**Hand-over after the customer visit: short air cylinder for fixture plates**

The customer builds assembly fixtures that clamp, lift and eject parts from below a tooling plate. There is hardly any height there, so he wants a low-profile, double-acting air cylinder with a threaded female rod end.

- 2 in bore, 0.350 in stroke. Other short strokes will follow; 2,000 a year in this bore altogether.
- Filtered, unoiled air, 6.9 bar as a rule and 17.2 bar at most. Pull at least 1,000 N at 6.9 bar.
- Moves 70 kg along the rod at 65 mm/s, or up to 1.1 kg at 500 mm/s, into its own end stops. His machine guides the load, and its valves set the speed. Allow 100 N sideways at the rod's end.
- 5 million cycles, indoors, away from chips and coolant, -10 to +80 °C.
- At most 45 mm long with the rod in, 95 mm across and 500 g.
- His plate has four #10-32 tapped holes on a 2 11/16 in circle. It is closed behind, so the screws go in from the rod side. Apart from the rod, nothing may stand out of either end face.
- Hoses end in 1/8 NPT male fittings and both come from one side. The tooling has a 1/2-20 UNF stud, and the fitter must be able to hold the rod while he tightens it.
- Ports closed for shipping; room for a type label that can be read once it is mounted.
- Works cost $45 at most.

We have turning, milling, grinding, sawing, sheet metal, presses and welding in house. Outside we can call on foundries, forges, extruders, moulders, platers, and seal and fastener stockists.

---

**What the air and the stops ask for**

The 50.8 mm bore has 2,027 mm² of area, so it pushes 1,399 N at 6.9 bar and 3,486 N at 17.2 bar. Lifting 70 kg takes 687 N, about half of the usual thrust.

The end stops are the harder case. 70 kg at 65 mm/s carries ½ × 70 × 0.065² = 0.15 J. So does 1.1 kg at 500 mm/s, once the moving parts are added. A cushion would use up much of an 8.89 mm stroke, so metal lands on metal. I estimate the stiffness at 300 kN/mm, which makes the blow √(2 × 0.15 × 3×10⁸) = 9.5 kN, nearly three times the highest air force. That blow sizes the joints.

**Two caps and a plain ring**

One layout is a single body, bored from the rear and closed by a cover. It would fit, but each stroke would need its own body with port, seal groove and bush bore. The other is two caps clamped over a short barrel. A new stroke then needs a new barrel, rod and bolts, while caps and piston stay common. With 2,000 a year split over several strokes and a $45 limit, the second wins.

Each cap is 79.4 mm across and 13.2 mm thick, with 10.2 mm open between them. The body is 36.6 mm long, and 39.9 mm with the rod's tip. The port sets the cap's thickness: a 1/8 NPT thread is 10.1 mm across and leaves 1.5 mm of wall on either side.

The caps are 6061-T6. In steel the two would weigh about 750 g, against 258 g. Die casting would need perhaps $40,000 of dies, or about $7 a cylinder over three years, and every sealing face would still have to be turned. So they are turned from bar, drilled and anodised black. In the head, seat, bush bore and seal groove are cut in one chucking, so that they run true.

**Eight screws round one barrel**

Four #10-32 tie bolts sit on a 65.1 mm circle, just outside the barrel seats. The mounting screws pass through both caps midway between them, with their heads sunk in the head's face.

The tie bolts' heads are sunk in the rear cap, and their threads reach 10.3 mm into the head. A 1 1/8 in bolt stops 2.9 mm inside the front face; the next length, 1 1/4 in, would stand 0.25 mm proud.

At 3.6 N m, beyond the drag of its locking patch, each bolt pulls about 3.6 / (0.2 × 0.00483) = 3.7 kN, or 14.9 kN for four. The blow, with full pressure over the 57.2 mm seat (4.4 kN), comes to 13.9 kN, so at room temperature the joint just stays shut.

**A barrel that sets the stroke**

The piston lands on the floor of each cap's seat, so barrel length less piston thickness is the stroke: 18.30 − 9.41 = 8.89 mm. The barrel is turned from 6061-T6 tube and hard anodised, and its bore is polished last.

An O-ring sits on a step at each end and seals outward on the seat's wall. The barrel's end bears on metal inside the ring, so bolt torque doesn't alter the 24% squeeze. At its thinnest, the chamfered mouth, the wall is 1.3 mm and sees at most 1.72 × 25.8 / 1.3 = 34 MPa at full pressure.

**Holding the piston on**

A flat piston would give a 3/8-24 stud only about 5 mm of full thread, just over half a diameter. Making the whole piston 5 mm thicker cures that but takes the cylinder to 44.9 mm of the allowed 45. Instead a hub 20 mm across and 5 mm long reaches into a pocket in the rear cap. The stud gets 10.3 mm of full thread and the body grows by nothing.

Tightened to 20 N m, the stud holds 20 / (0.2 × 0.00953) = 10.5 kN, above the 9.5 kN blow. Its 8.1 mm neck then carries 204 MPa. C45 yields at little over 300 MPa and would leave hardly any room for more torque, so the rod is quenched and tempered 42CrMo4, which yields at about 750 MPa. Adhesive locks and seals the thread. The hub's root has a 2 mm radius, because the two stops bend it to and fro.

**Sealing and guiding in 9.4 mm**

Two U-cups and a guide band would need a piston about 12.5 mm thick. One double-acting X-ring does both directions in one groove and leaves room for a filled PTFE band. The band keeps the aluminium lands 0.2 mm off the bore.

The rod is 3/4 in 42CrMo4, ground, hard chromed and polished. It leaves 1,742 mm² for the pull, or 1,202 N. A phosphor bronze bush, turned from tube, is pressed in on the chamber side of the rod seal, where the grease reaches it, and it closes the seal's groove.

With the rod out, 100 N at the tip acts 18.4 mm before the bush's middle, and the band is 9.6 mm behind it. The band takes 192 N and the bush 292 N, or 3.1 MPa over 5.0 mm of bearing length.

**Getting air past the seat**

The ports are in line, one in each rim. From each port's flat bottom a 3.2 mm drilling runs behind the barrel seat to a 4 mm hole in the floor. At 500 mm/s the air moves at 2,027 × 0.5 / 8.04 = 126 m/s, well below sonic speed. A relief 0.5 mm deep lets pressure spread over the piston while it rests on its stop.

Hoses, valves and throttles are the machine's; there is no wiring.

**Bought parts, assembly and service**

Seals, band, bolts and shipping plugs are stock items. Seals are nitrile, greased for life.

1. The rod seal goes into the head, then the bush.
2. Rod and piston are screwed together, and seal and band fitted.
3. The barrel slides over the piston and takes its O-rings.
4. This group enters the head. The bush centres the rod before a 25° cone opens the seal's lip.
5. Rear cap and bolts follow, then a leak test, the label on the head's rim and the plugs.

Once it is off the plate, four bolts open it for service. The rod seal is the exception: it is shut in by the pressed bush, so head, bush and seal are best replaced together.

**Check against the brief**

| Target | Verdict |
|---|---|
| 2 in bore, 0.350 in stroke | met |
| Other strokes | met: new barrel, rod and bolts, and new text on the label |
| 17.2 bar | missed by the rod seal, the rest to be tested; barrel and tie bolts allow for it (34 MPa against a yield of about 240, 4.4 kN against 14.9), but meter-out can raise the head side to 17.2 × 2,027 / 1,742 = 20.0 bar, the rod seal's limit, so that seal must give way to one rated higher |
| Pull 1,000 N | not shown yet: 1,202 N, or about 1,080 N if friction takes a tenth, which is a guess; friction is to be measured |
| 70 kg at 65 mm/s, 1.1 kg at 500 mm/s | missed: the preloads leave too little for scatter and cold and, for 70 kg, the machine's valves aren't settled; after that, stop strength is to be tested |
| 100 N sideways | open: 3.1 MPa on the bush and 192 / (50.8 × 3.18) = 1.2 MPa on the band must be checked against their limits at speed and at 80 °C; wear to be tested |
| 5 million cycles | to be tested; I estimate 100 MPa each way at the hub's root, where 6061-T6 endures about 97 MPa for 500 million cycles, so that stress must first be worked out closely, and the root strengthened if it leaves no margin |
| -10 to +80 °C, unoiled air | to be tested |
| 45 mm long, 95 mm across | met: 40.4 mm and 82.4 mm with the plugs in |
| 500 g | met by estimate, about 410 g |
| Plate, hoses, tooling stud | plate and stud met; hoses open, as the rear port's fitting must be under 13.2 mm across its corners to clear the plate, and the customer has yet to say whether his is |
| Nothing proud | met once the shipping plugs are out; their flanges overhang the end faces by 0.5 mm, so they come out before mounting |
| Holding the rod | met: 5/8 in flats, but only 2.8 mm long, so a thin wrench |
| Ports closed, label | met: two plugs, and a label of 101.6 × 9.1 mm on the head's rim |
| $45 | not costed; bar-turned caps, common parts and stock seals serve it, but works hours and bought parts must be priced before release |

The weak spots are my trade-offs, but three of them can't stay as they are:

- The preloads of the stud and the tie bolts exceed their loads by only about a tenth or less. Scatter in tightening could use that up, and so could cold, as aluminium shrinks more than steel. Both need more torque, worked out from the measured blow, for scatter and for -10 to +80 °C, and checked on the aluminium threads and the hub's flats. The rod's tempered steel has room for it, but costs more than C45.
- The stops depend on the throttles. Unthrottled, a 70 kg lift would arrive with (1,399 − 687) × 0.00889 = 6.3 J, some forty times their rating, and on the way down with (1,202 + 687) × 0.00889 = 16.8 J. For such loads the machine needs fixed meter-out throttles in place of adjustable ones and, as these can't slow a piston with no air ahead of it, a soft-start valve that fills the head side before the first lift, all tested at 17.2 bar and from vented chambers.
- The air passage leaves 0.95 mm under the floor that the piston strikes. Its fatigue under the blow is still to be calculated; if it fails, the passage must lie deeper.
- Only the press fit holds the bush. Aluminium outgrows bronze, so its grip at 80 °C needs a sum and a push-out test.
- The rod has no separate wiper.
- Only air holds a position; a vented cylinder is free. Where air holds up a load, its port needs a pilot-operated check valve with a hand vent for service, opened only once the load is propped.

The model that follows still lacks the higher preloads and the rod seal rated higher, and they hold up the release of every cylinder. The machine's fixed throttles, soft-start valve and check valve, which the model also lacks, hold up its release for 70 kg.

design.py (build123d, millimetres) builds the pieces and their assembly, and ends with product, the parts list, where each made piece names the folder of its shop programs. Its other words: bodies: what moves as one, the first standing still; joins: how the copies of a body hold; joints: a tree, each at 0 in the pose drawn; loose: taken away before the rest moves; flexible: thin and springy; stops: copies that meet at the end of a range; order: each copy with the way it comes from, and how far; show: about six seconds of the product at work; stands: false if it is held, hung or bolted down; mounted: what a wall, door or bench holds; yearly: how many are made in a year; spec: the ratings, loads, sizes and flows of such a product; drives: what moves each axis; tools: tool points with their payload; tolerances: datums, sizes and fits that matter, by piece.

FILE: design.py
"""Low-profile double-acting air cylinder, 2 in bore x 0.350 in stroke, with a female rod end."""
import math

from build123d import *


BORE = 50.8
STROKE = 8.89
EDGE = 0.3  # broken edges, and lead-ins at 45 degrees
GROOVE_EDGE = 0.15  # broken mouths of the seals' grooves
CORNER_R = 0.3  # inside corners of turned seats
BORE_R = 0.2  # the same under the rod seal and the bush
LIP_LEAD = 1.0  # length of the bore's lead-ins, which the piston seal passes
LIP_ANGLE = 20
LIP_RISE = LIP_LEAD * math.tan(math.radians(LIP_ANGLE))

# Both caps
CAP_D = 79.4
CAP_T = 13.2
GAP = 10.2  # open length between the caps
BODY_L = 2 * CAP_T + GAP
SEAT_D = 57.2  # pilots the barrel, and its wall is the O-ring's sealing face
SEAT_DEPTH = 4.05
SEAT_LEAD = 0.8  # lead-in, whose mouth is wider than the O-ring on the barrel
SEAT_ANGLE = 30
SEAT_RISE = SEAT_LEAD * math.tan(math.radians(SEAT_ANGLE))
FLOOR = CAP_T - SEAT_DEPTH  # the piston's stop, from the outer face
RELIEF_D = 35.6  # lets air spread over the piston while it rests on its stop
RELIEF_DEPTH = 0.5
RELIEF_Z = FLOOR - RELIEF_DEPTH

# Barrel O-rings, AS568-034: each is stretched onto a step at the barrel's end, and the seat's wall and floor close its gland all round
ORING_CORD = 1.78
GLAND_W = 2.4  # filled to 78%
GLAND_DEPTH = 1.35  # 24% squeeze
GLAND_R = 0.4  # the step's inside corner
GLAND_D = SEAT_D - 2 * GLAND_DEPTH

# Ports: 1/8-27 NPT taper thread to ASME B1.20.1, drawn plain at its major cone. Diameters hold at the gauge plane, the foot of the countersink.
PORT_PITCH = 25.4 / 27
PORT_TAPER = 1 / 16  # on the diameter
PORT_PITCH_D = 9.49  # E1
PORT_THREAD_H = 0.65  # the standard allows 0.634 to 0.753
PORT_D = PORT_PITCH_D + PORT_THREAD_H
PORT_MINOR_D = PORT_PITCH_D - PORT_THREAD_H
PORT_Z = CAP_T / 2
PORT_SINK_D = 11.0
PORT_GAUGE = (PORT_SINK_D - PORT_D) / 2  # below the rim
PORT_HAND_TIGHT = 4.1  # L1
PORT_SPARE_TURNS = 4  # three for the wrench (L3), and one for the fitting's tolerance
PORT_THREAD_L = PORT_GAUGE + PORT_HAND_TIGHT + PORT_SPARE_TURNS * PORT_PITCH  # full thread, from the rim
PORT_DEPTH = 9.8
PASSAGE_D = 3.2  # runs on inward behind the seat, and passes the air for full speed
INLET_D = 4.0  # from the relief's rim down to the passage
INLET_R = 16.5
INLET_Z = 4.5  # its flat bottom

# Tie bolts, ASME B18.3 socket head cap screws #10-32 UNF x 1 1/8, tightened to 3.6 N m
BOLTS = 4
BOLT_CIRCLE = 65.1
BOLT_ANGLE = 22.5  # from the ports to the nearest bolt
BOLT_D = 4.83
BOLT_PITCH = 25.4 / 32
BOLT_ROOT_D = 3.85
BOLT_L = 28.58
BOLT_HEAD_D = 7.92
BOLT_HEAD_H = 4.83
BOLT_KEY = 3.97  # 5/32 in hexagon
BOLT_KEY_DEPTH = 2.6
CLEAR_D = 5.15  # 13/64 in clearance for #10 screws
CBORE_D = 8.35  # 21/64 in
CBORE_DEPTH = 5.1

# Mounting: four #10 socket screws, sunk in the head midway between the tie bolts, draw the rear cap onto the machine
MOUNT_CIRCLE = 68.26  # 2 11/16 in
MOUNT_ANGLE = BOLT_ANGLE - 180 / BOLTS

# Barrel
BARREL_OD = SEAT_D - 0.1  # 2 1/4 in once it is anodised
BARREL_ID = BORE + 0.05  # hard anodising closes it to 2.000 in, +0.003/-0
BARREL_L = GAP + 2 * SEAT_DEPTH

# Rod seal: a nitrile U-cup of 3/32 in section
CUP_W = 2.38
CUP_H = 2.38
CUP_FLARE = 0.25  # each lip stands out so far before it is fitted

# Piston seal: a double-acting, four-lipped nitrile X-ring, AS568-133
XRING_CORD = 2.62
XRING_LIP_R = 0.5
XRING_WAIST = 1.9  # between the lips

# Guide band: a split ring of filled PTFE, 1/8 x 1/16 in, on which the piston rides
BAND_W = 3.18
BAND_T = 1.57
BAND_GAP = 4  # degrees
BAND_PLAY = 0.04  # in the smallest bore

# Piston; from the rod side: land, seal, land, band, land. Seal and band stay off the bore's lead-ins at both stops.
PISTON_D = BORE - 0.4  # the lands never touch the bore
PISTON_T = BARREL_L - STROKE
PISTON_LAND = 1.0
SEAL_GROOVE_D = 46.2  # 12% squeeze
SEAL_GROOVE_W = 3.0
BAND_GROOVE_D = BORE - BAND_PLAY - 2 * BAND_T
BAND_GROOVE_W = 3.3
BAND_GROOVE_Z = 2 * PISTON_LAND + SEAL_GROOVE_W
PISTON_GROOVES = ((SEAL_GROOVE_D, PISTON_LAND, SEAL_GROOVE_W), (BAND_GROOVE_D, BAND_GROOVE_Z, BAND_GROOVE_W))  # root, start, width
PILOT_D = 19.1  # centres the rod
PILOT_DEPTH = 1.0
HUB_D = 20.0  # lengthens the piston's thread, and has flats to tighten it by
HUB_H = 5.0
HUB_R = 2.0  # the blows at the two stops bend its root to and fro
HUB_FLATS_L = 4.4
HUB_FLATS_R = 1.5  # rounds the foot of each flat
PISTON_L = PISTON_T + HUB_H
POCKET_D = 22.0  # takes the hub, in the rear cap
POCKET_Z = FLOOR - HUB_H - 0.5  # its floor

# Rod, 3/4 in, of quenched and tempered bar, with a 1/2-20 UNF female end and a 3/8-24 UNF stud for the piston
ROD_SIZE = 19.05
CHROME = 0.015
ROD_D = ROD_SIZE - 2 * CHROME  # as ground
ROD_OUT = 3.3  # beyond the head, retracted
ROD_L = ROD_OUT + FLOOR + STROKE + PILOT_DEPTH  # tip to shoulder
ROD_THREAD_D = 12.7
ROD_PITCH = 25.4 / 20
ROD_THREAD_L = 12.7
ROD_DRILL = 11.5
ROD_DRILL_DEPTH = 15.0
DRILL_POINT = 140
STUD_D = 9.53
STUD_PITCH = 25.4 / 24
STUD_SHORT = 0.4  # it ends so far below the hub's face
STUD_L = PISTON_L - PILOT_DEPTH - STUD_SHORT
STUD_NECK_D = 8.1  # thread relief
STUD_NECK_R = 1.0  # it is fully rounded, as it takes the blow at the stroke's end
STUD_NECK_W = 2 * STUD_NECK_R
STUD_CHAMFER = 0.7
TIP_D = 17.46  # 11/16 in: the tip and its flats pass inside the rod seal's free lip, 18.55 across
RAMP_END = 4.0  # from the tip; a smooth cone, round all the way, opens the lip, and ends before the seal's heel
RAMP_ANGLE = 25
RAMP_START = RAMP_END - (ROD_D - TIP_D) / 2 / math.tan(math.radians(RAMP_ANGLE))
FLATS_AF = 15.88  # 5/8 in wrench
FLATS_L = 2.8  # their shoulders are 17.9 across, and stay 0.3 a side under the lip
FLATS_ANGLE = 90

# Rod seal and bush in the head, from the outer face inward; the bush closes the seal's groove
ROD_HOLE_D = 19.3
HEAD_LAND = 0.8  # backs the seal
ROD_GROOVE_D = ROD_SIZE + 2 * CUP_W
ROD_GROOVE_W = 2.6
BUSH_Z = HEAD_LAND + ROD_GROOVE_W  # the bush's shoulder
BUSH_SEAT_D = 26.0
BUSH_OD = BUSH_SEAT_D + 0.07  # press fit
BUSH_ID = 19.15  # pressing it in and the rod's chrome leave 0.05 of play
BUSH_L = 5.6  # all that the head has room for: it ends 0.15 short of the piston

# Shipping plugs
PLUG_FLANGE_D = 14.2
PLUG_FLANGE_T = 0.8
PLUG_OUT = 3.0  # its top above the rim
PLUG_COLLAR_D = 10.2  # it stops in the port's countersink
PLUG_COLLAR_L = PLUG_OUT + (PORT_SINK_D - PLUG_COLLAR_D) / 2
PLUG_MOUTH_D = 8.6
PLUG_MOUTH_DEPTH = 1.8
PLUG_STEP = 0.6
PLUG_BLEND = 0.3  # on the flange's rim and the step
PLUG_SHANK_D = 8.4  # passes the thread's crests
PLUG_FIN_D = 10.05  # thin fins flex over the crests and lodge in the thread
PLUG_FIN_T = 0.3
PLUG_FINS = (4.6, 4.6 + PORT_PITCH)  # below the top
PLUG_NOSE = 1.2
PLUG_L = 8.0
PLUG_TIP_D = 7.8
PLUG_WALL = 0.8
PLUG_PULL = 14  # clear of the port

# Label
LABEL_W = 9.1
LABEL_L = 101.6
LABEL_T = 0.1
LABEL_R = 1.5
LABEL_START = 21.5  # degrees from the ports
LABEL_ARC = math.degrees(LABEL_L / (CAP_D / 2))

# Places along the centre line
AXIS_Z = CAP_D / 2
FRONT_X = -BODY_L / 2
REAR_X = BODY_L / 2
BARREL_X = FRONT_X + FLOOR
PISTON_X = BARREL_X + STROKE
TIP_X = FRONT_X - ROD_OUT
PORT_X = REAR_X - PORT_Z

# Ratings
LINE_BAR = 6.9  # 100 psi
RATED_BAR = 17.2  # 250 psi
PISTON_AREA = math.pi * BORE**2 / 4
THRUST = round(PISTON_AREA * LINE_BAR / 10)
PEAK_THRUST = round(PISTON_AREA * RATED_BAR / 10)
PEAK_PULL = round((PISTON_AREA - math.pi * ROD_SIZE**2 / 4) * RATED_BAR / 10)
PAYLOAD = 70  # kg along the rod, half of the thrust; the machine guides it
FREE_SPEED = 500  # mm/s, the seals' limit
STOP_BLOW = 9500  # N, from the 0.15 J that the stops are rated for, at 300 kN/mm

# Roughness, Ra in microns
RA_RUNNING = 0.2  # bore and rod, on which the seals slide; polished after coating
RA_SEAT = 0.8  # where a seal rests, and the bush's press fit

UP = (Align.CENTER, Align.CENTER, Align.MIN)
DOWN = (Align.CENTER, Align.CENTER, Align.MAX)


def circles(shape, d, z):
    """The round edges of diameter d that lie at height z."""
    return [e for e in shape.edges().filter_by(GeomType.CIRCLE) if abs(2 * e.radius - d) < 1e-3 and abs(e.arc_center.Z - z) < 1e-3]


def port_d(gauge_d, depth):
    """What a diameter of the port's gauge plane has tapered to at that depth below the rim."""
    return gauge_d - PORT_TAPER * (depth - PORT_GAUGE)


def make_cap_body():
    """What both caps share: seat, relief, taper port and air passage. The outer face is z = 0, the port points to +x."""
    port = Axis((CAP_D / 2, 0, PORT_Z), (-1, 0, 0))
    with BuildPart() as cap:
        Cylinder(CAP_D / 2, CAP_T, align=UP, rotation=(0, 0, 180))
        with Locations((0, 0, CAP_T)):
            Hole(SEAT_D / 2, SEAT_DEPTH)
            Cone(SEAT_D / 2, SEAT_D / 2 + SEAT_RISE, SEAT_LEAD, align=DOWN, mode=Mode.SUBTRACT)
            Hole(RELIEF_D / 2, SEAT_DEPTH + RELIEF_DEPTH)
        chamfer(circles(cap, CAP_D, 0) + circles(cap, CAP_D, CAP_T), EDGE)
        fillet(circles(cap, SEAT_D, FLOOR) + circles(cap, RELIEF_D, RELIEF_Z), CORNER_R)
        with BuildSketch(Plane(port.position, x_dir=(0, 1, 0), z_dir=(0, 0, 1))):
            with BuildLine():
                Polyline((0, 0), (PORT_SINK_D / 2, 0), (PORT_D / 2, PORT_GAUGE), (port_d(PORT_D, PORT_THREAD_L) / 2, PORT_THREAD_L),
                         (port_d(PORT_MINOR_D, PORT_THREAD_L) / 2, PORT_THREAD_L), (port_d(PORT_MINOR_D, PORT_DEPTH) / 2, PORT_DEPTH),
                         (0, PORT_DEPTH), close=True)
            make_face()
        revolve(axis=port, mode=Mode.SUBTRACT)
        with Locations(Plane(port.position, z_dir=(1, 0, 0))):
            Hole(PASSAGE_D / 2, CAP_D / 2 - INLET_R)
        with Locations((INLET_R, 0, FLOOR)):
            Hole(INLET_D / 2, FLOOR - INLET_Z)
    return cap.part


def make_head():
    """The cap that the rod passes. It faces the rear cap, so its hole patterns are turned the other way."""
    with BuildPart() as head:
        add(make_cap_body())
        with Locations((0, 0, RELIEF_Z)):
            Hole(BUSH_SEAT_D / 2, RELIEF_Z - BUSH_Z)
        with Locations((0, 0, BUSH_Z)):
            CounterBoreHole(ROD_HOLE_D / 2, ROD_GROOVE_D / 2, ROD_GROOVE_W, BUSH_Z)
        chamfer(circles(head, BUSH_SEAT_D, RELIEF_Z) + circles(head, ROD_GROOVE_D, BUSH_Z) + circles(head, ROD_HOLE_D, 0), EDGE)
        chamfer(circles(head, ROD_HOLE_D, HEAD_LAND), GROOVE_EDGE)
        fillet(circles(head, BUSH_SEAT_D, BUSH_Z) + circles(head, ROD_GROOVE_D, HEAD_LAND), BORE_R)
        with Locations((0, 0, CAP_T)):
            with PolarLocations(BOLT_CIRCLE / 2, BOLTS, -BOLT_ANGLE):
                CounterSinkHole(BOLT_D / 2, BOLT_D / 2 + EDGE, CAP_T, 90)
            with PolarLocations(MOUNT_CIRCLE / 2, BOLTS, -MOUNT_ANGLE):
                CounterSinkHole(CLEAR_D / 2, CLEAR_D / 2 + EDGE, CAP_T, 90)
        with PolarLocations(MOUNT_CIRCLE / 2, BOLTS, -MOUNT_ANGLE):
            Cylinder(CBORE_D / 2, CBORE_DEPTH, align=UP, mode=Mode.SUBTRACT)
        chamfer(circles(head, CBORE_D, 0), EDGE)
    return head.part


def make_rear_cap():
    """The closed cap, in which the tie bolts' heads are sunk."""
    with BuildPart() as cap:
        add(make_cap_body())
        with Locations((0, 0, RELIEF_Z)):
            Hole(POCKET_D / 2, RELIEF_Z - POCKET_Z)
        chamfer(circles(cap, POCKET_D, RELIEF_Z), EDGE)
        with Locations((0, 0, CAP_T)):
            with PolarLocations(BOLT_CIRCLE / 2, BOLTS, BOLT_ANGLE):
                CounterSinkHole(CLEAR_D / 2, CLEAR_D / 2 + EDGE, CAP_T, 90)
            with PolarLocations(MOUNT_CIRCLE / 2, BOLTS, MOUNT_ANGLE):
                CounterSinkHole(CLEAR_D / 2, CLEAR_D / 2 + EDGE, CAP_T, 90)
        with PolarLocations(BOLT_CIRCLE / 2, BOLTS, BOLT_ANGLE):
            Cylinder(CBORE_D / 2, CBORE_DEPTH, align=UP, mode=Mode.SUBTRACT)
        chamfer(circles(cap, CBORE_D, 0) + circles(cap, CLEAR_D, 0), EDGE)
    return cap.part


def make_barrel():
    """A ring of tube. Each end has a lead-in for the piston seal inside, and a step for its O-ring outside."""
    with BuildPart() as barrel:
        with BuildSketch(Plane.XZ):
            with BuildLine():
                Polyline((BARREL_ID / 2 + LIP_RISE, 0), (GLAND_D / 2, 0), (GLAND_D / 2, GLAND_W), (BARREL_OD / 2, GLAND_W),
                         (BARREL_OD / 2, BARREL_L - GLAND_W), (GLAND_D / 2, BARREL_L - GLAND_W), (GLAND_D / 2, BARREL_L),
                         (BARREL_ID / 2 + LIP_RISE, BARREL_L), (BARREL_ID / 2, BARREL_L - LIP_LEAD), (BARREL_ID / 2, LIP_LEAD), close=True)
            make_face()
        revolve(axis=Axis.Z)
        for end, shoulder in ((0, GLAND_W), (BARREL_L, BARREL_L - GLAND_W)):
            chamfer(circles(barrel, GLAND_D, end) + circles(barrel, BARREL_OD, shoulder), GROOVE_EDGE)
            fillet(circles(barrel, GLAND_D, shoulder), GLAND_R)
    return barrel.part


def make_piston():
    """The rod side is z = 0; the hub points to the rear cap."""
    with BuildPart() as piston:
        Cylinder(PISTON_D / 2, PISTON_T, align=UP)
        Cylinder(HUB_D / 2, PISTON_L, align=UP)
        Cylinder(STUD_D / 2, PISTON_L, align=UP, mode=Mode.SUBTRACT)
        Cylinder(PILOT_D / 2, PILOT_DEPTH, align=UP, mode=Mode.SUBTRACT)
        chamfer(circles(piston, PISTON_D, 0) + circles(piston, PISTON_D, PISTON_T) + circles(piston, PILOT_D, 0)
                + circles(piston, STUD_D, PILOT_DEPTH) + circles(piston, STUD_D, PISTON_L) + circles(piston, HUB_D, PISTON_L), EDGE)
        fillet(circles(piston, PILOT_D, PILOT_DEPTH), CORNER_R)
        fillet(circles(piston, HUB_D, PISTON_T), HUB_R)
        for root_d, z, width in PISTON_GROOVES:
            with BuildSketch(Plane.XZ):
                with Locations((root_d / 2, z)):
                    Rectangle((BORE - root_d) / 2, width, align=Align.MIN)
            revolve(axis=Axis.Z, mode=Mode.SUBTRACT)
            chamfer(circles(piston, PISTON_D, z) + circles(piston, PISTON_D, z + width), GROOVE_EDGE)
        with BuildSketch(Plane.YZ):
            with Locations((FLATS_AF / 2, PISTON_L - HUB_FLATS_L)):
                RectangleRounded(HUB_D, 2 * HUB_H, HUB_FLATS_R, align=Align.MIN)
            mirror(about=Plane.YZ)
        extrude(amount=HUB_D, both=True, mode=Mode.SUBTRACT)
    return piston.part


def make_rod():
    """The tip is z = 0; the stud screws into the piston."""
    point = ROD_DRILL / 2 / math.tan(math.radians(DRILL_POINT / 2))
    with BuildPart() as rod:
        with BuildSketch(Plane.XZ):
            with BuildLine():
                Polyline((0, 0), (TIP_D / 2, 0), (TIP_D / 2, RAMP_START), (ROD_D / 2, RAMP_END), (ROD_D / 2, ROD_L),
                         (STUD_NECK_D / 2 + STUD_NECK_R, ROD_L), (STUD_D / 2, ROD_L + STUD_NECK_R), (STUD_D / 2, ROD_L + STUD_L), (0, ROD_L + STUD_L), close=True)
            make_face()
            with Locations((STUD_NECK_D / 2 + STUD_NECK_R, ROD_L + STUD_NECK_R)):
                Circle(STUD_NECK_R, mode=Mode.SUBTRACT)
        revolve(axis=Axis.Z)
        Cylinder(ROD_THREAD_D / 2, ROD_THREAD_L, align=UP, mode=Mode.SUBTRACT)
        Cylinder(ROD_DRILL / 2, ROD_DRILL_DEPTH, align=UP, mode=Mode.SUBTRACT)
        with Locations((0, 0, ROD_DRILL_DEPTH)):
            Cone(ROD_DRILL / 2, 0, point, align=UP, mode=Mode.SUBTRACT)
        chamfer(circles(rod, ROD_D, ROD_L) + circles(rod, TIP_D, 0) + circles(rod, ROD_THREAD_D, 0), EDGE)
        chamfer(circles(rod, STUD_D, ROD_L + STUD_L), STUD_CHAMFER)
        with BuildSketch():
            Rectangle(2 * ROD_D, 2 * ROD_D)
            Rectangle(2 * ROD_D, FLATS_AF, mode=Mode.SUBTRACT)
        extrude(amount=FLATS_L, mode=Mode.SUBTRACT)
    return rod.part


def make_rod_bush():
    with BuildPart() as bush:
        with BuildSketch():
            Circle(BUSH_OD / 2)
            Circle(BUSH_ID / 2, mode=Mode.SUBTRACT)
        extrude(amount=BUSH_L)
        chamfer(bush.edges().filter_by(GeomType.CIRCLE), EDGE)
    return bush.part


def make_rod_seal():
    """A lip seal with its heel on z = 0 and its lips, drawn unpressed, toward +z."""
    middle, heel, lip = (ROD_SIZE + CUP_W) / 2, 0.45 * CUP_W, CUP_W / 2 + CUP_FLARE
    half = [(heel, 0), (heel, 0.4 * CUP_H), (lip, 0.85 * CUP_H), (lip - 0.1 * CUP_W, CUP_H), (lip - 0.3 * CUP_W, CUP_H), (0.08 * CUP_W, 0.45 * CUP_H)]
    with BuildPart() as seal:
        with BuildSketch(Plane.XZ):
            with BuildLine():
                Polyline(*[(middle + x, z) for x, z in half], *[(middle - x, z) for x, z in reversed(half)], close=True)
            make_face()
        revolve(axis=Axis.Z)
    return seal.part


def make_piston_seal():
    """Four round lips on a square core, drawn unpressed in the middle of its gland."""
    lips = XRING_CORD - 2 * XRING_LIP_R
    with BuildPart() as seal:
        with BuildSketch(Plane.XZ):
            with Locations(((SEAL_GROOVE_D + BARREL_ID) / 4, 0)):
                Rectangle(XRING_WAIST, XRING_WAIST)
                with GridLocations(lips, lips, 2, 2):
                    Circle(XRING_LIP_R)
        revolve(axis=Axis.Z)
    return seal.part


def make_guide_band():
    """It is sprung open over the piston's land."""
    with BuildPart() as band:
        with BuildSketch(Plane.XZ):
            with Locations((BAND_GROOVE_D / 2, 0)):
                Rectangle(BAND_T, BAND_W, align=(Align.MIN, Align.CENTER))
        revolve(axis=Axis.Z, revolution_arc=360 - BAND_GAP)
    return band.part


def make_barrel_oring():
    """Drawn unpressed in the middle of its gland."""
    with BuildPart() as ring:
        Torus((GLAND_D + GLAND_DEPTH) / 2, ORING_CORD / 2)
    return ring.part


def make_tie_bolt():
    """The head bears on z = 0. The thread is cut where it lies bare, and is drawn plain where it engages"""
    bare_turns = int((CAP_T - CBORE_DEPTH + GAP) / BOLT_PITCH)
    with BuildPart() as groove:
        with BuildLine() as turn:
            Helix(BOLT_PITCH, BOLT_PITCH, BOLT_D / 2)
        with BuildSketch(Plane.XZ):
            with Locations((BOLT_ROOT_D / 2, 0)):
                Trapezoid(0.95 * BOLT_PITCH, 0.68 * BOLT_PITCH, 60, rotation=90, align=(Align.CENTER, Align.MAX))
        sweep(path=turn.line, is_frenet=True)
    with BuildPart() as bolt:
        Cylinder(BOLT_D / 2, BOLT_L, align=DOWN, rotation=(0, 0, 90))
        chamfer(circles(bolt, BOLT_D, -BOLT_L), (BOLT_D - BOLT_ROOT_D) / 2)
        for k in range(2, bare_turns + 2):
            add(groove.part.moved(Location((0, 0, -k * BOLT_PITCH))), mode=Mode.SUBTRACT)
        Cylinder(BOLT_HEAD_D / 2, BOLT_HEAD_H, align=UP)
        chamfer(circles(bolt, BOLT_HEAD_D, BOLT_HEAD_H), EDGE)
        with BuildSketch(Plane.XY.offset(BOLT_HEAD_H)):
            RegularPolygon(BOLT_KEY / 2, 6, major_radius=False)
        extrude(amount=-BOLT_KEY_DEPTH, mode=Mode.SUBTRACT)
    return bolt.part


def make_port_plug():
    """A hollow, flanged push-in plug with two fins and a tapered nose. Its top is z = 0."""
    with BuildPart() as plug:
        with BuildSketch(Plane.XZ):
            with BuildLine():
                Polyline((PLUG_MOUTH_D / 2, 0), (PLUG_FLANGE_D / 2, 0), (PLUG_FLANGE_D / 2, -PLUG_FLANGE_T), (PLUG_COLLAR_D / 2, -PLUG_FLANGE_T),
                         (PLUG_COLLAR_D / 2, -PLUG_COLLAR_L), (PLUG_SHANK_D / 2, -PLUG_COLLAR_L - (PLUG_COLLAR_D - PLUG_SHANK_D) / 2),
                         (PLUG_SHANK_D / 2, PLUG_NOSE - PLUG_L), (PLUG_TIP_D / 2, -PLUG_L), (0, -PLUG_L), (0, PLUG_WALL - PLUG_L),
                         (PLUG_TIP_D / 2 - PLUG_WALL, PLUG_WALL - PLUG_L), (PLUG_MOUTH_D / 2 - PLUG_STEP, -PLUG_MOUTH_DEPTH),
                         (PLUG_MOUTH_D / 2, -PLUG_MOUTH_DEPTH), close=True)
            make_face()
            with Locations(*[(PLUG_SHANK_D / 2, -z) for z in PLUG_FINS]):
                Rectangle((PLUG_FIN_D - PLUG_SHANK_D) / 2, PLUG_FIN_T, align=(Align.MIN, Align.MAX))
        revolve(axis=Axis.Z)
        fillet(circles(plug, PLUG_FLANGE_D, 0) + circles(plug, PLUG_FLANGE_D, -PLUG_FLANGE_T)
               + circles(plug, PLUG_MOUTH_D - 2 * PLUG_STEP, -PLUG_MOUTH_DEPTH), PLUG_BLEND)
    return plug.part


def make_label():
    """Blank film with round corners, as it lies round the rim. It starts at +x and runs anticlockwise."""
    with BuildPart() as label:
        with BuildSketch(Plane.XZ):
            with Locations((CAP_D / 2, 0)):
                Rectangle(LABEL_T, LABEL_W, align=(Align.MIN, Align.CENTER))
        revolve(axis=Axis.Z, revolution_arc=LABEL_ARC)
        fillet([e for e in label.edges().filter_by(GeomType.LINE) if e.length < 2 * LABEL_T], LABEL_R)
    return label.part


def rearward(x):
    """On the centre line at x, with the piece's z toward the rear cap and its x toward the ports."""
    return Location(Plane((x, 0, AXIS_Z), x_dir=(0, -1, 0), z_dir=(1, 0, 0)))


def forward(x):
    """The same, with the piece's z toward the rod's tip."""
    return Location(Plane((x, 0, AXIS_Z), x_dir=(0, -1, 0), z_dir=(-1, 0, 0)))


if __name__ == "__main__":
    barrel_oring, tie_bolt, port_plug = make_barrel_oring(), make_tie_bolt(), make_port_plug()
    oring_z = FLOOR + GLAND_W / 2
    assembly = Compound(children=[
        rearward(FRONT_X) * make_head(),  # Head-1
        forward(REAR_X) * make_rear_cap(),  # Rear cap-1
        rearward(BARREL_X) * make_barrel(),  # Barrel-1
        rearward(FRONT_X + BUSH_Z) * make_rod_bush(),  # Rod bush-1
        rearward(FRONT_X + HEAD_LAND) * make_rod_seal(),  # Rod seal-1
        rearward(FRONT_X + oring_z) * barrel_oring,  # Barrel O-ring-1
        forward(REAR_X - oring_z) * barrel_oring,  # Barrel O-ring-2
        *[rearward(REAR_X - CBORE_DEPTH) * place * tie_bolt for place in PolarLocations(BOLT_CIRCLE / 2, BOLTS, -BOLT_ANGLE)],  # Tie bolt
        rearward(TIP_X) * Rotation(0, 0, -FLATS_ANGLE) * make_rod(),  # Rod-1
        rearward(PISTON_X) * make_piston(),  # Piston-1
        rearward(PISTON_X + PISTON_LAND + SEAL_GROOVE_W / 2) * make_piston_seal(),  # Piston seal-1
        rearward(PISTON_X + BAND_GROOVE_Z + BAND_GROOVE_W / 2) * make_guide_band(),  # Guide band-1
        Location((-PORT_X, -CAP_D / 2 - PLUG_OUT, AXIS_Z), (90, 0, 0)) * port_plug,  # Port plug-1
        Location((PORT_X, -CAP_D / 2 - PLUG_OUT, AXIS_Z), (90, 0, 0)) * port_plug,  # Port plug-2
        forward(FRONT_X + CAP_T / 2) * Rotation(0, 0, LABEL_START) * make_label(),  # Label-1
    ])

TIE_BOLTS = [f"Tie bolt-{k + 1}" for k in range(BOLTS)]
PORT_Y = -CAP_D / 2 + PORT_THREAD_L  # in the port, behind the plug
SEAT_WALL = {"at": [-SEAT_D / 2, 0, FLOOR + GLAND_W / 2], "size": "H8", "ra": RA_SEAT}

product = {
    "name": "Compact air cylinder, 2 in bore x 0.350 in stroke",
    "yearly": 2000,
    "pieces": {
        "Head": {"folder": "head", "material": "aluminium 6061-T6", "finish": "black anodised"},
        "Rear cap": {"folder": "rear_cap", "material": "aluminium 6061-T6", "finish": "black anodised"},
        "Barrel": {"folder": "barrel", "material": "aluminium 6061-T6", "finish": "hard anodised aluminium"},
        "Piston": {"folder": "piston", "material": "aluminium 6061-T6", "finish": "aluminium",
                   "threads": [{"male": False, "d": STUD_D, "pitch": STUD_PITCH, "from": [0, 0, PILOT_DEPTH], "to": [0, 0, PISTON_L]}]},
        "Rod": {"folder": "rod", "material": "alloy steel 42CrMo4", "finish": "chrome",
                "threads": [{"male": True, "d": STUD_D, "pitch": STUD_PITCH, "from": [0, 0, ROD_L + STUD_NECK_W], "to": [0, 0, ROD_L + STUD_L]},
                            {"male": False, "d": ROD_THREAD_D, "pitch": ROD_PITCH, "from": [0, 0, 0], "to": [0, 0, ROD_THREAD_L]}]},
        "Rod bush": {"folder": "rod_bush", "material": "phosphor bronze", "finish": "bronze"},
        "Label": {"folder": "label", "material": "PET", "finish": "white plastic"},
        "Rod seal": {"bought": "pneumatic U-cup rod seal 3/4 x 15/16 x 3/32 in, NBR 80, 20 bar", "material": "rubber NBR", "finish": "black rubber", "grams": 0.4},
        "Piston seal": {"bought": "X-ring piston seal AS568-133, 45.69 x 2.62, NBR 80, double acting, 50 bar", "material": "rubber NBR", "finish": "black rubber", "grams": 1.0},
        "Guide band": {"bought": "split piston wear ring 2 x 1/8 x 1/16 in, carbon-filled PTFE", "material": "PTFE", "finish": "dark grey plastic", "grams": 1.6, "flexible": True},
        "Barrel O-ring": {"bought": "O-ring AS568-034, 53.70 x 1.78, NBR 70", "material": "rubber NBR", "finish": "black rubber", "grams": 0.5},
        "Tie bolt": {"bought": "socket head cap screw #10-32 UNF x 1 1/8 in, ASME B18.3, black oxide, with locking patch", "material": "alloy steel 42CrMo4", "finish": "blackened steel", "grams": 5,
                     "threads": [{"male": True, "d": BOLT_D, "pitch": BOLT_PITCH, "from": [0, 0, 0], "to": [0, 0, -BOLT_L]}]},
        "Port plug": {"bought": "flanged, finned push-in shipping plug for 1/8 NPT, LDPE", "material": "LDPE", "finish": "#2a7fee plastic", "grams": 0.35},
    },
    "bodies": {
        "body": ["Head-1", "Rear cap-1", "Barrel-1"],
        "rod": ["Rod-1", "Piston-1", "Piston seal-1", "Guide band-1"],
        "head plug": ["Port plug-1"],
        "rear plug": ["Port plug-2"],
    },
    # The piston is screwed onto the rod to 20 N m, for 10.5 kN of preload; anaerobic adhesive locks and seals its thread and pilot.
    "joins": [["Rod bush-1", "Head-1", "press"], ["Piston-1", "Rod-1", "glue"], ["Label-1", "Head-1", "glue"]],
    "joints": [
        # Air drives the slide only; the round piston lets the rod turn freely, without end.
        {"name": "stroke", "type": "turn-slide", "on": "body", "moves": "rod", "at": [FRONT_X, 0, AXIS_Z], "axis": [-1, 0, 0], "range": [0, STROKE]},
        {"name": "head plug", "type": "slide", "on": "body", "moves": "head plug", "at": [-PORT_X, -CAP_D / 2, AXIS_Z], "axis": [0, -1, 0], "range": [0, PLUG_PULL], "loose": True},
        {"name": "rear plug", "type": "slide", "on": "body", "moves": "rear plug", "at": [PORT_X, -CAP_D / 2, AXIS_Z], "axis": [0, -1, 0], "range": [0, PLUG_PULL], "loose": True},
    ],
    "stops": [
        {"joint": "stroke.slide", "at": 0, "between": ["Piston-1", "Rear cap-1"]},
        {"joint": "stroke.slide", "at": STROKE, "between": ["Piston-1", "Head-1"]},
    ],
    # Supply: filtered air from the machine's 5/2 valve, 6.9 bar as a rule and 17.2 bar at most. The rear port extends the rod
    # and the head port retracts it. There is nothing electric, and no brake: the machine's dump valve is the emergency stop.
    # Bore, rod, bush, band and seals are greased for life with PTFE-filled grease, so the air needs no oil.
    # There is no cushion or bumper, and the stops are rated for 0.15 J: full speed with up to 1.1 kg on the rod, and 65 mm/s, set by
    # the machine's meter-out throttles, with the full payload. That blow stays under the stud's preload.
    # The forces are those of the push; the pull is 86% of them
    "drives": [{"joint": "stroke.slide", "by": ["Barrel-1", "Piston-1"], "rated": THRUST, "peak": PEAK_THRUST, "speed": FREE_SPEED, "brake": False}],
    "tools": [{"on": "Rod-1", "at": [TIP_X, 0, AXIS_Z], "payload_kg": PAYLOAD}],
    "order": [
        {"put": ["Head-1"]},
        {"put": ["Rod seal-1"], "from": [1, 0, 0], "travel": 15},  # greased, heel first
        {"put": ["Rod bush-1"], "from": [1, 0, 0], "travel": 15},
        {"group": "piston and barrel", "steps": [
            {"put": ["Rod-1"]},
            {"put": ["Piston-1"], "from": [1, 0, 0], "travel": 20},  # the rod is held in a soft collet
            {"put": ["Piston seal-1"], "from": [-1, 0, 0], "travel": 30},  # seal and band are stretched over the lands
            {"put": ["Guide band-1"], "from": [1, 0, 0], "travel": 15},
            {"put": ["Barrel-1"], "from": [-1, 0, 0], "travel": 35},  # with its bore greased
            {"put": ["Barrel O-ring-1"], "from": [-1, 0, 0], "travel": 20},
            {"put": ["Barrel O-ring-2"], "from": [1, 0, 0], "travel": 15},
        ]},
        {"put": ["@piston and barrel"], "from": [1, 0, 0], "travel": 25},  # the bush centres the greased rod before its ramp meets the lip
        {"put": ["Rear cap-1"], "from": [1, 0, 0], "travel": 20},
        {"put": TIE_BOLTS, "from": [1, 0, 0], "travel": 40},
        {"put": ["Label-1"], "from": [0, 0, 1], "travel": 35},  # it comes flat and is rolled on
        {"put": ["Port plug-1", "Port plug-2"], "from": [0, -1, 0], "travel": PLUG_PULL},
    ],
    "show": [
        {"move": {"head plug": PLUG_PULL, "rear plug": PLUG_PULL}, "seconds": 1},
        {"move": {"stroke.slide": STROKE}, "seconds": 0.8},
        {"move": {"stroke.slide": 0}, "seconds": 0.8},
        {"move": {"stroke.slide": STROKE}, "seconds": 0.6},
        {"move": {"stroke.turn": 90}, "seconds": 1},
        {"move": {"stroke.slide": 0}, "seconds": 0.6},
        {"move": {"stroke.slide": STROKE}, "seconds": 0.6},
        {"move": {"stroke.slide": 0}, "seconds": 0.6},
    ],
    # Sizes hold before coating. The bush has only its press fit to keep it, and the rod seal behind it, in the head.
    "tolerances": {
        "Head": {"features": [SEAT_WALL, {"at": [-BUSH_SEAT_D / 2, 0, BUSH_Z + BUSH_L / 2], "size": "H7", "ra": RA_SEAT},
                              {"at": [-ROD_GROOVE_D / 2, 0, HEAD_LAND + ROD_GROOVE_W / 2], "size": "H8", "ra": RA_SEAT}]},
        "Rear cap": {"features": [SEAT_WALL]},
        "Rod bush": {"features": [{"at": [BUSH_OD / 2, 0, BUSH_L / 2], "size": "h7", "ra": RA_SEAT}]},
        "Barrel": {"features": [{"at": [BARREL_ID / 2, 0, BARREL_L / 2], "size": "H8", "ra": RA_RUNNING},
                                *[{"at": [GLAND_D / 2, 0, z], "size": "h8", "ra": RA_SEAT} for z in (GLAND_W / 2, BARREL_L - GLAND_W / 2)]]},
        "Piston": {"features": [{"at": [SEAL_GROOVE_D / 2, 0, PISTON_LAND + SEAL_GROOVE_W / 2], "size": "h8", "ra": RA_SEAT}]},
        "Rod": {"features": [{"at": [ROD_D / 2, 0, ROD_L / 2], "size": "h6", "ra": RA_RUNNING}]},
    },
    "stands": False,
    "mounted": ["Rear cap-1"],
    "spec": {
        "size": [BODY_L + ROD_OUT, CAP_D + PLUG_OUT, CAP_D],
        "grams": 410,
        "mates": [["Head-1", "1/8 NPT"], ["Rear cap-1", "1/8 NPT"], ["Rod-1", "1/2-20"], ["Head-1", f"PCD {MOUNT_CIRCLE}"]],
        "loads": [
            {"in": "Barrel-1", "bar": RATED_BAR},
            {"on": "Rod-1", "newtons": PEAK_THRUST, "way": [1, 0, 0], "at": [TIP_X, 0, AXIS_Z]},
            {"on": "Rod-1", "newtons": PEAK_PULL, "way": [-1, 0, 0], "at": [TIP_X, 0, AXIS_Z]},
            {"on": "Rod-1", "newtons": STOP_BLOW, "way": [-1, 0, 0], "at": [TIP_X, 0, AXIS_Z]},
        ],
        "work": [{"drive": "stroke.slide", "by": "fluid", "out": "stroke.slide", "travel": STROKE, "newtons": round(0.9 * THRUST), "rated": THRUST}],
        "flows": [
            {"of": "air", "bar": RATED_BAR, "in": [PORT_X, PORT_Y, AXIS_Z], "out": [-BARREL_X - 1, -INLET_R, AXIS_Z], "open": {"stroke.slide": STROKE / 2}, "bore": 3},
            {"of": "air", "bar": RATED_BAR, "in": [-PORT_X, PORT_Y, AXIS_Z], "out": [BARREL_X + 1, -INLET_R, AXIS_Z], "open": {"stroke.slide": STROKE / 2}, "bore": 3},
        ],
    },
}
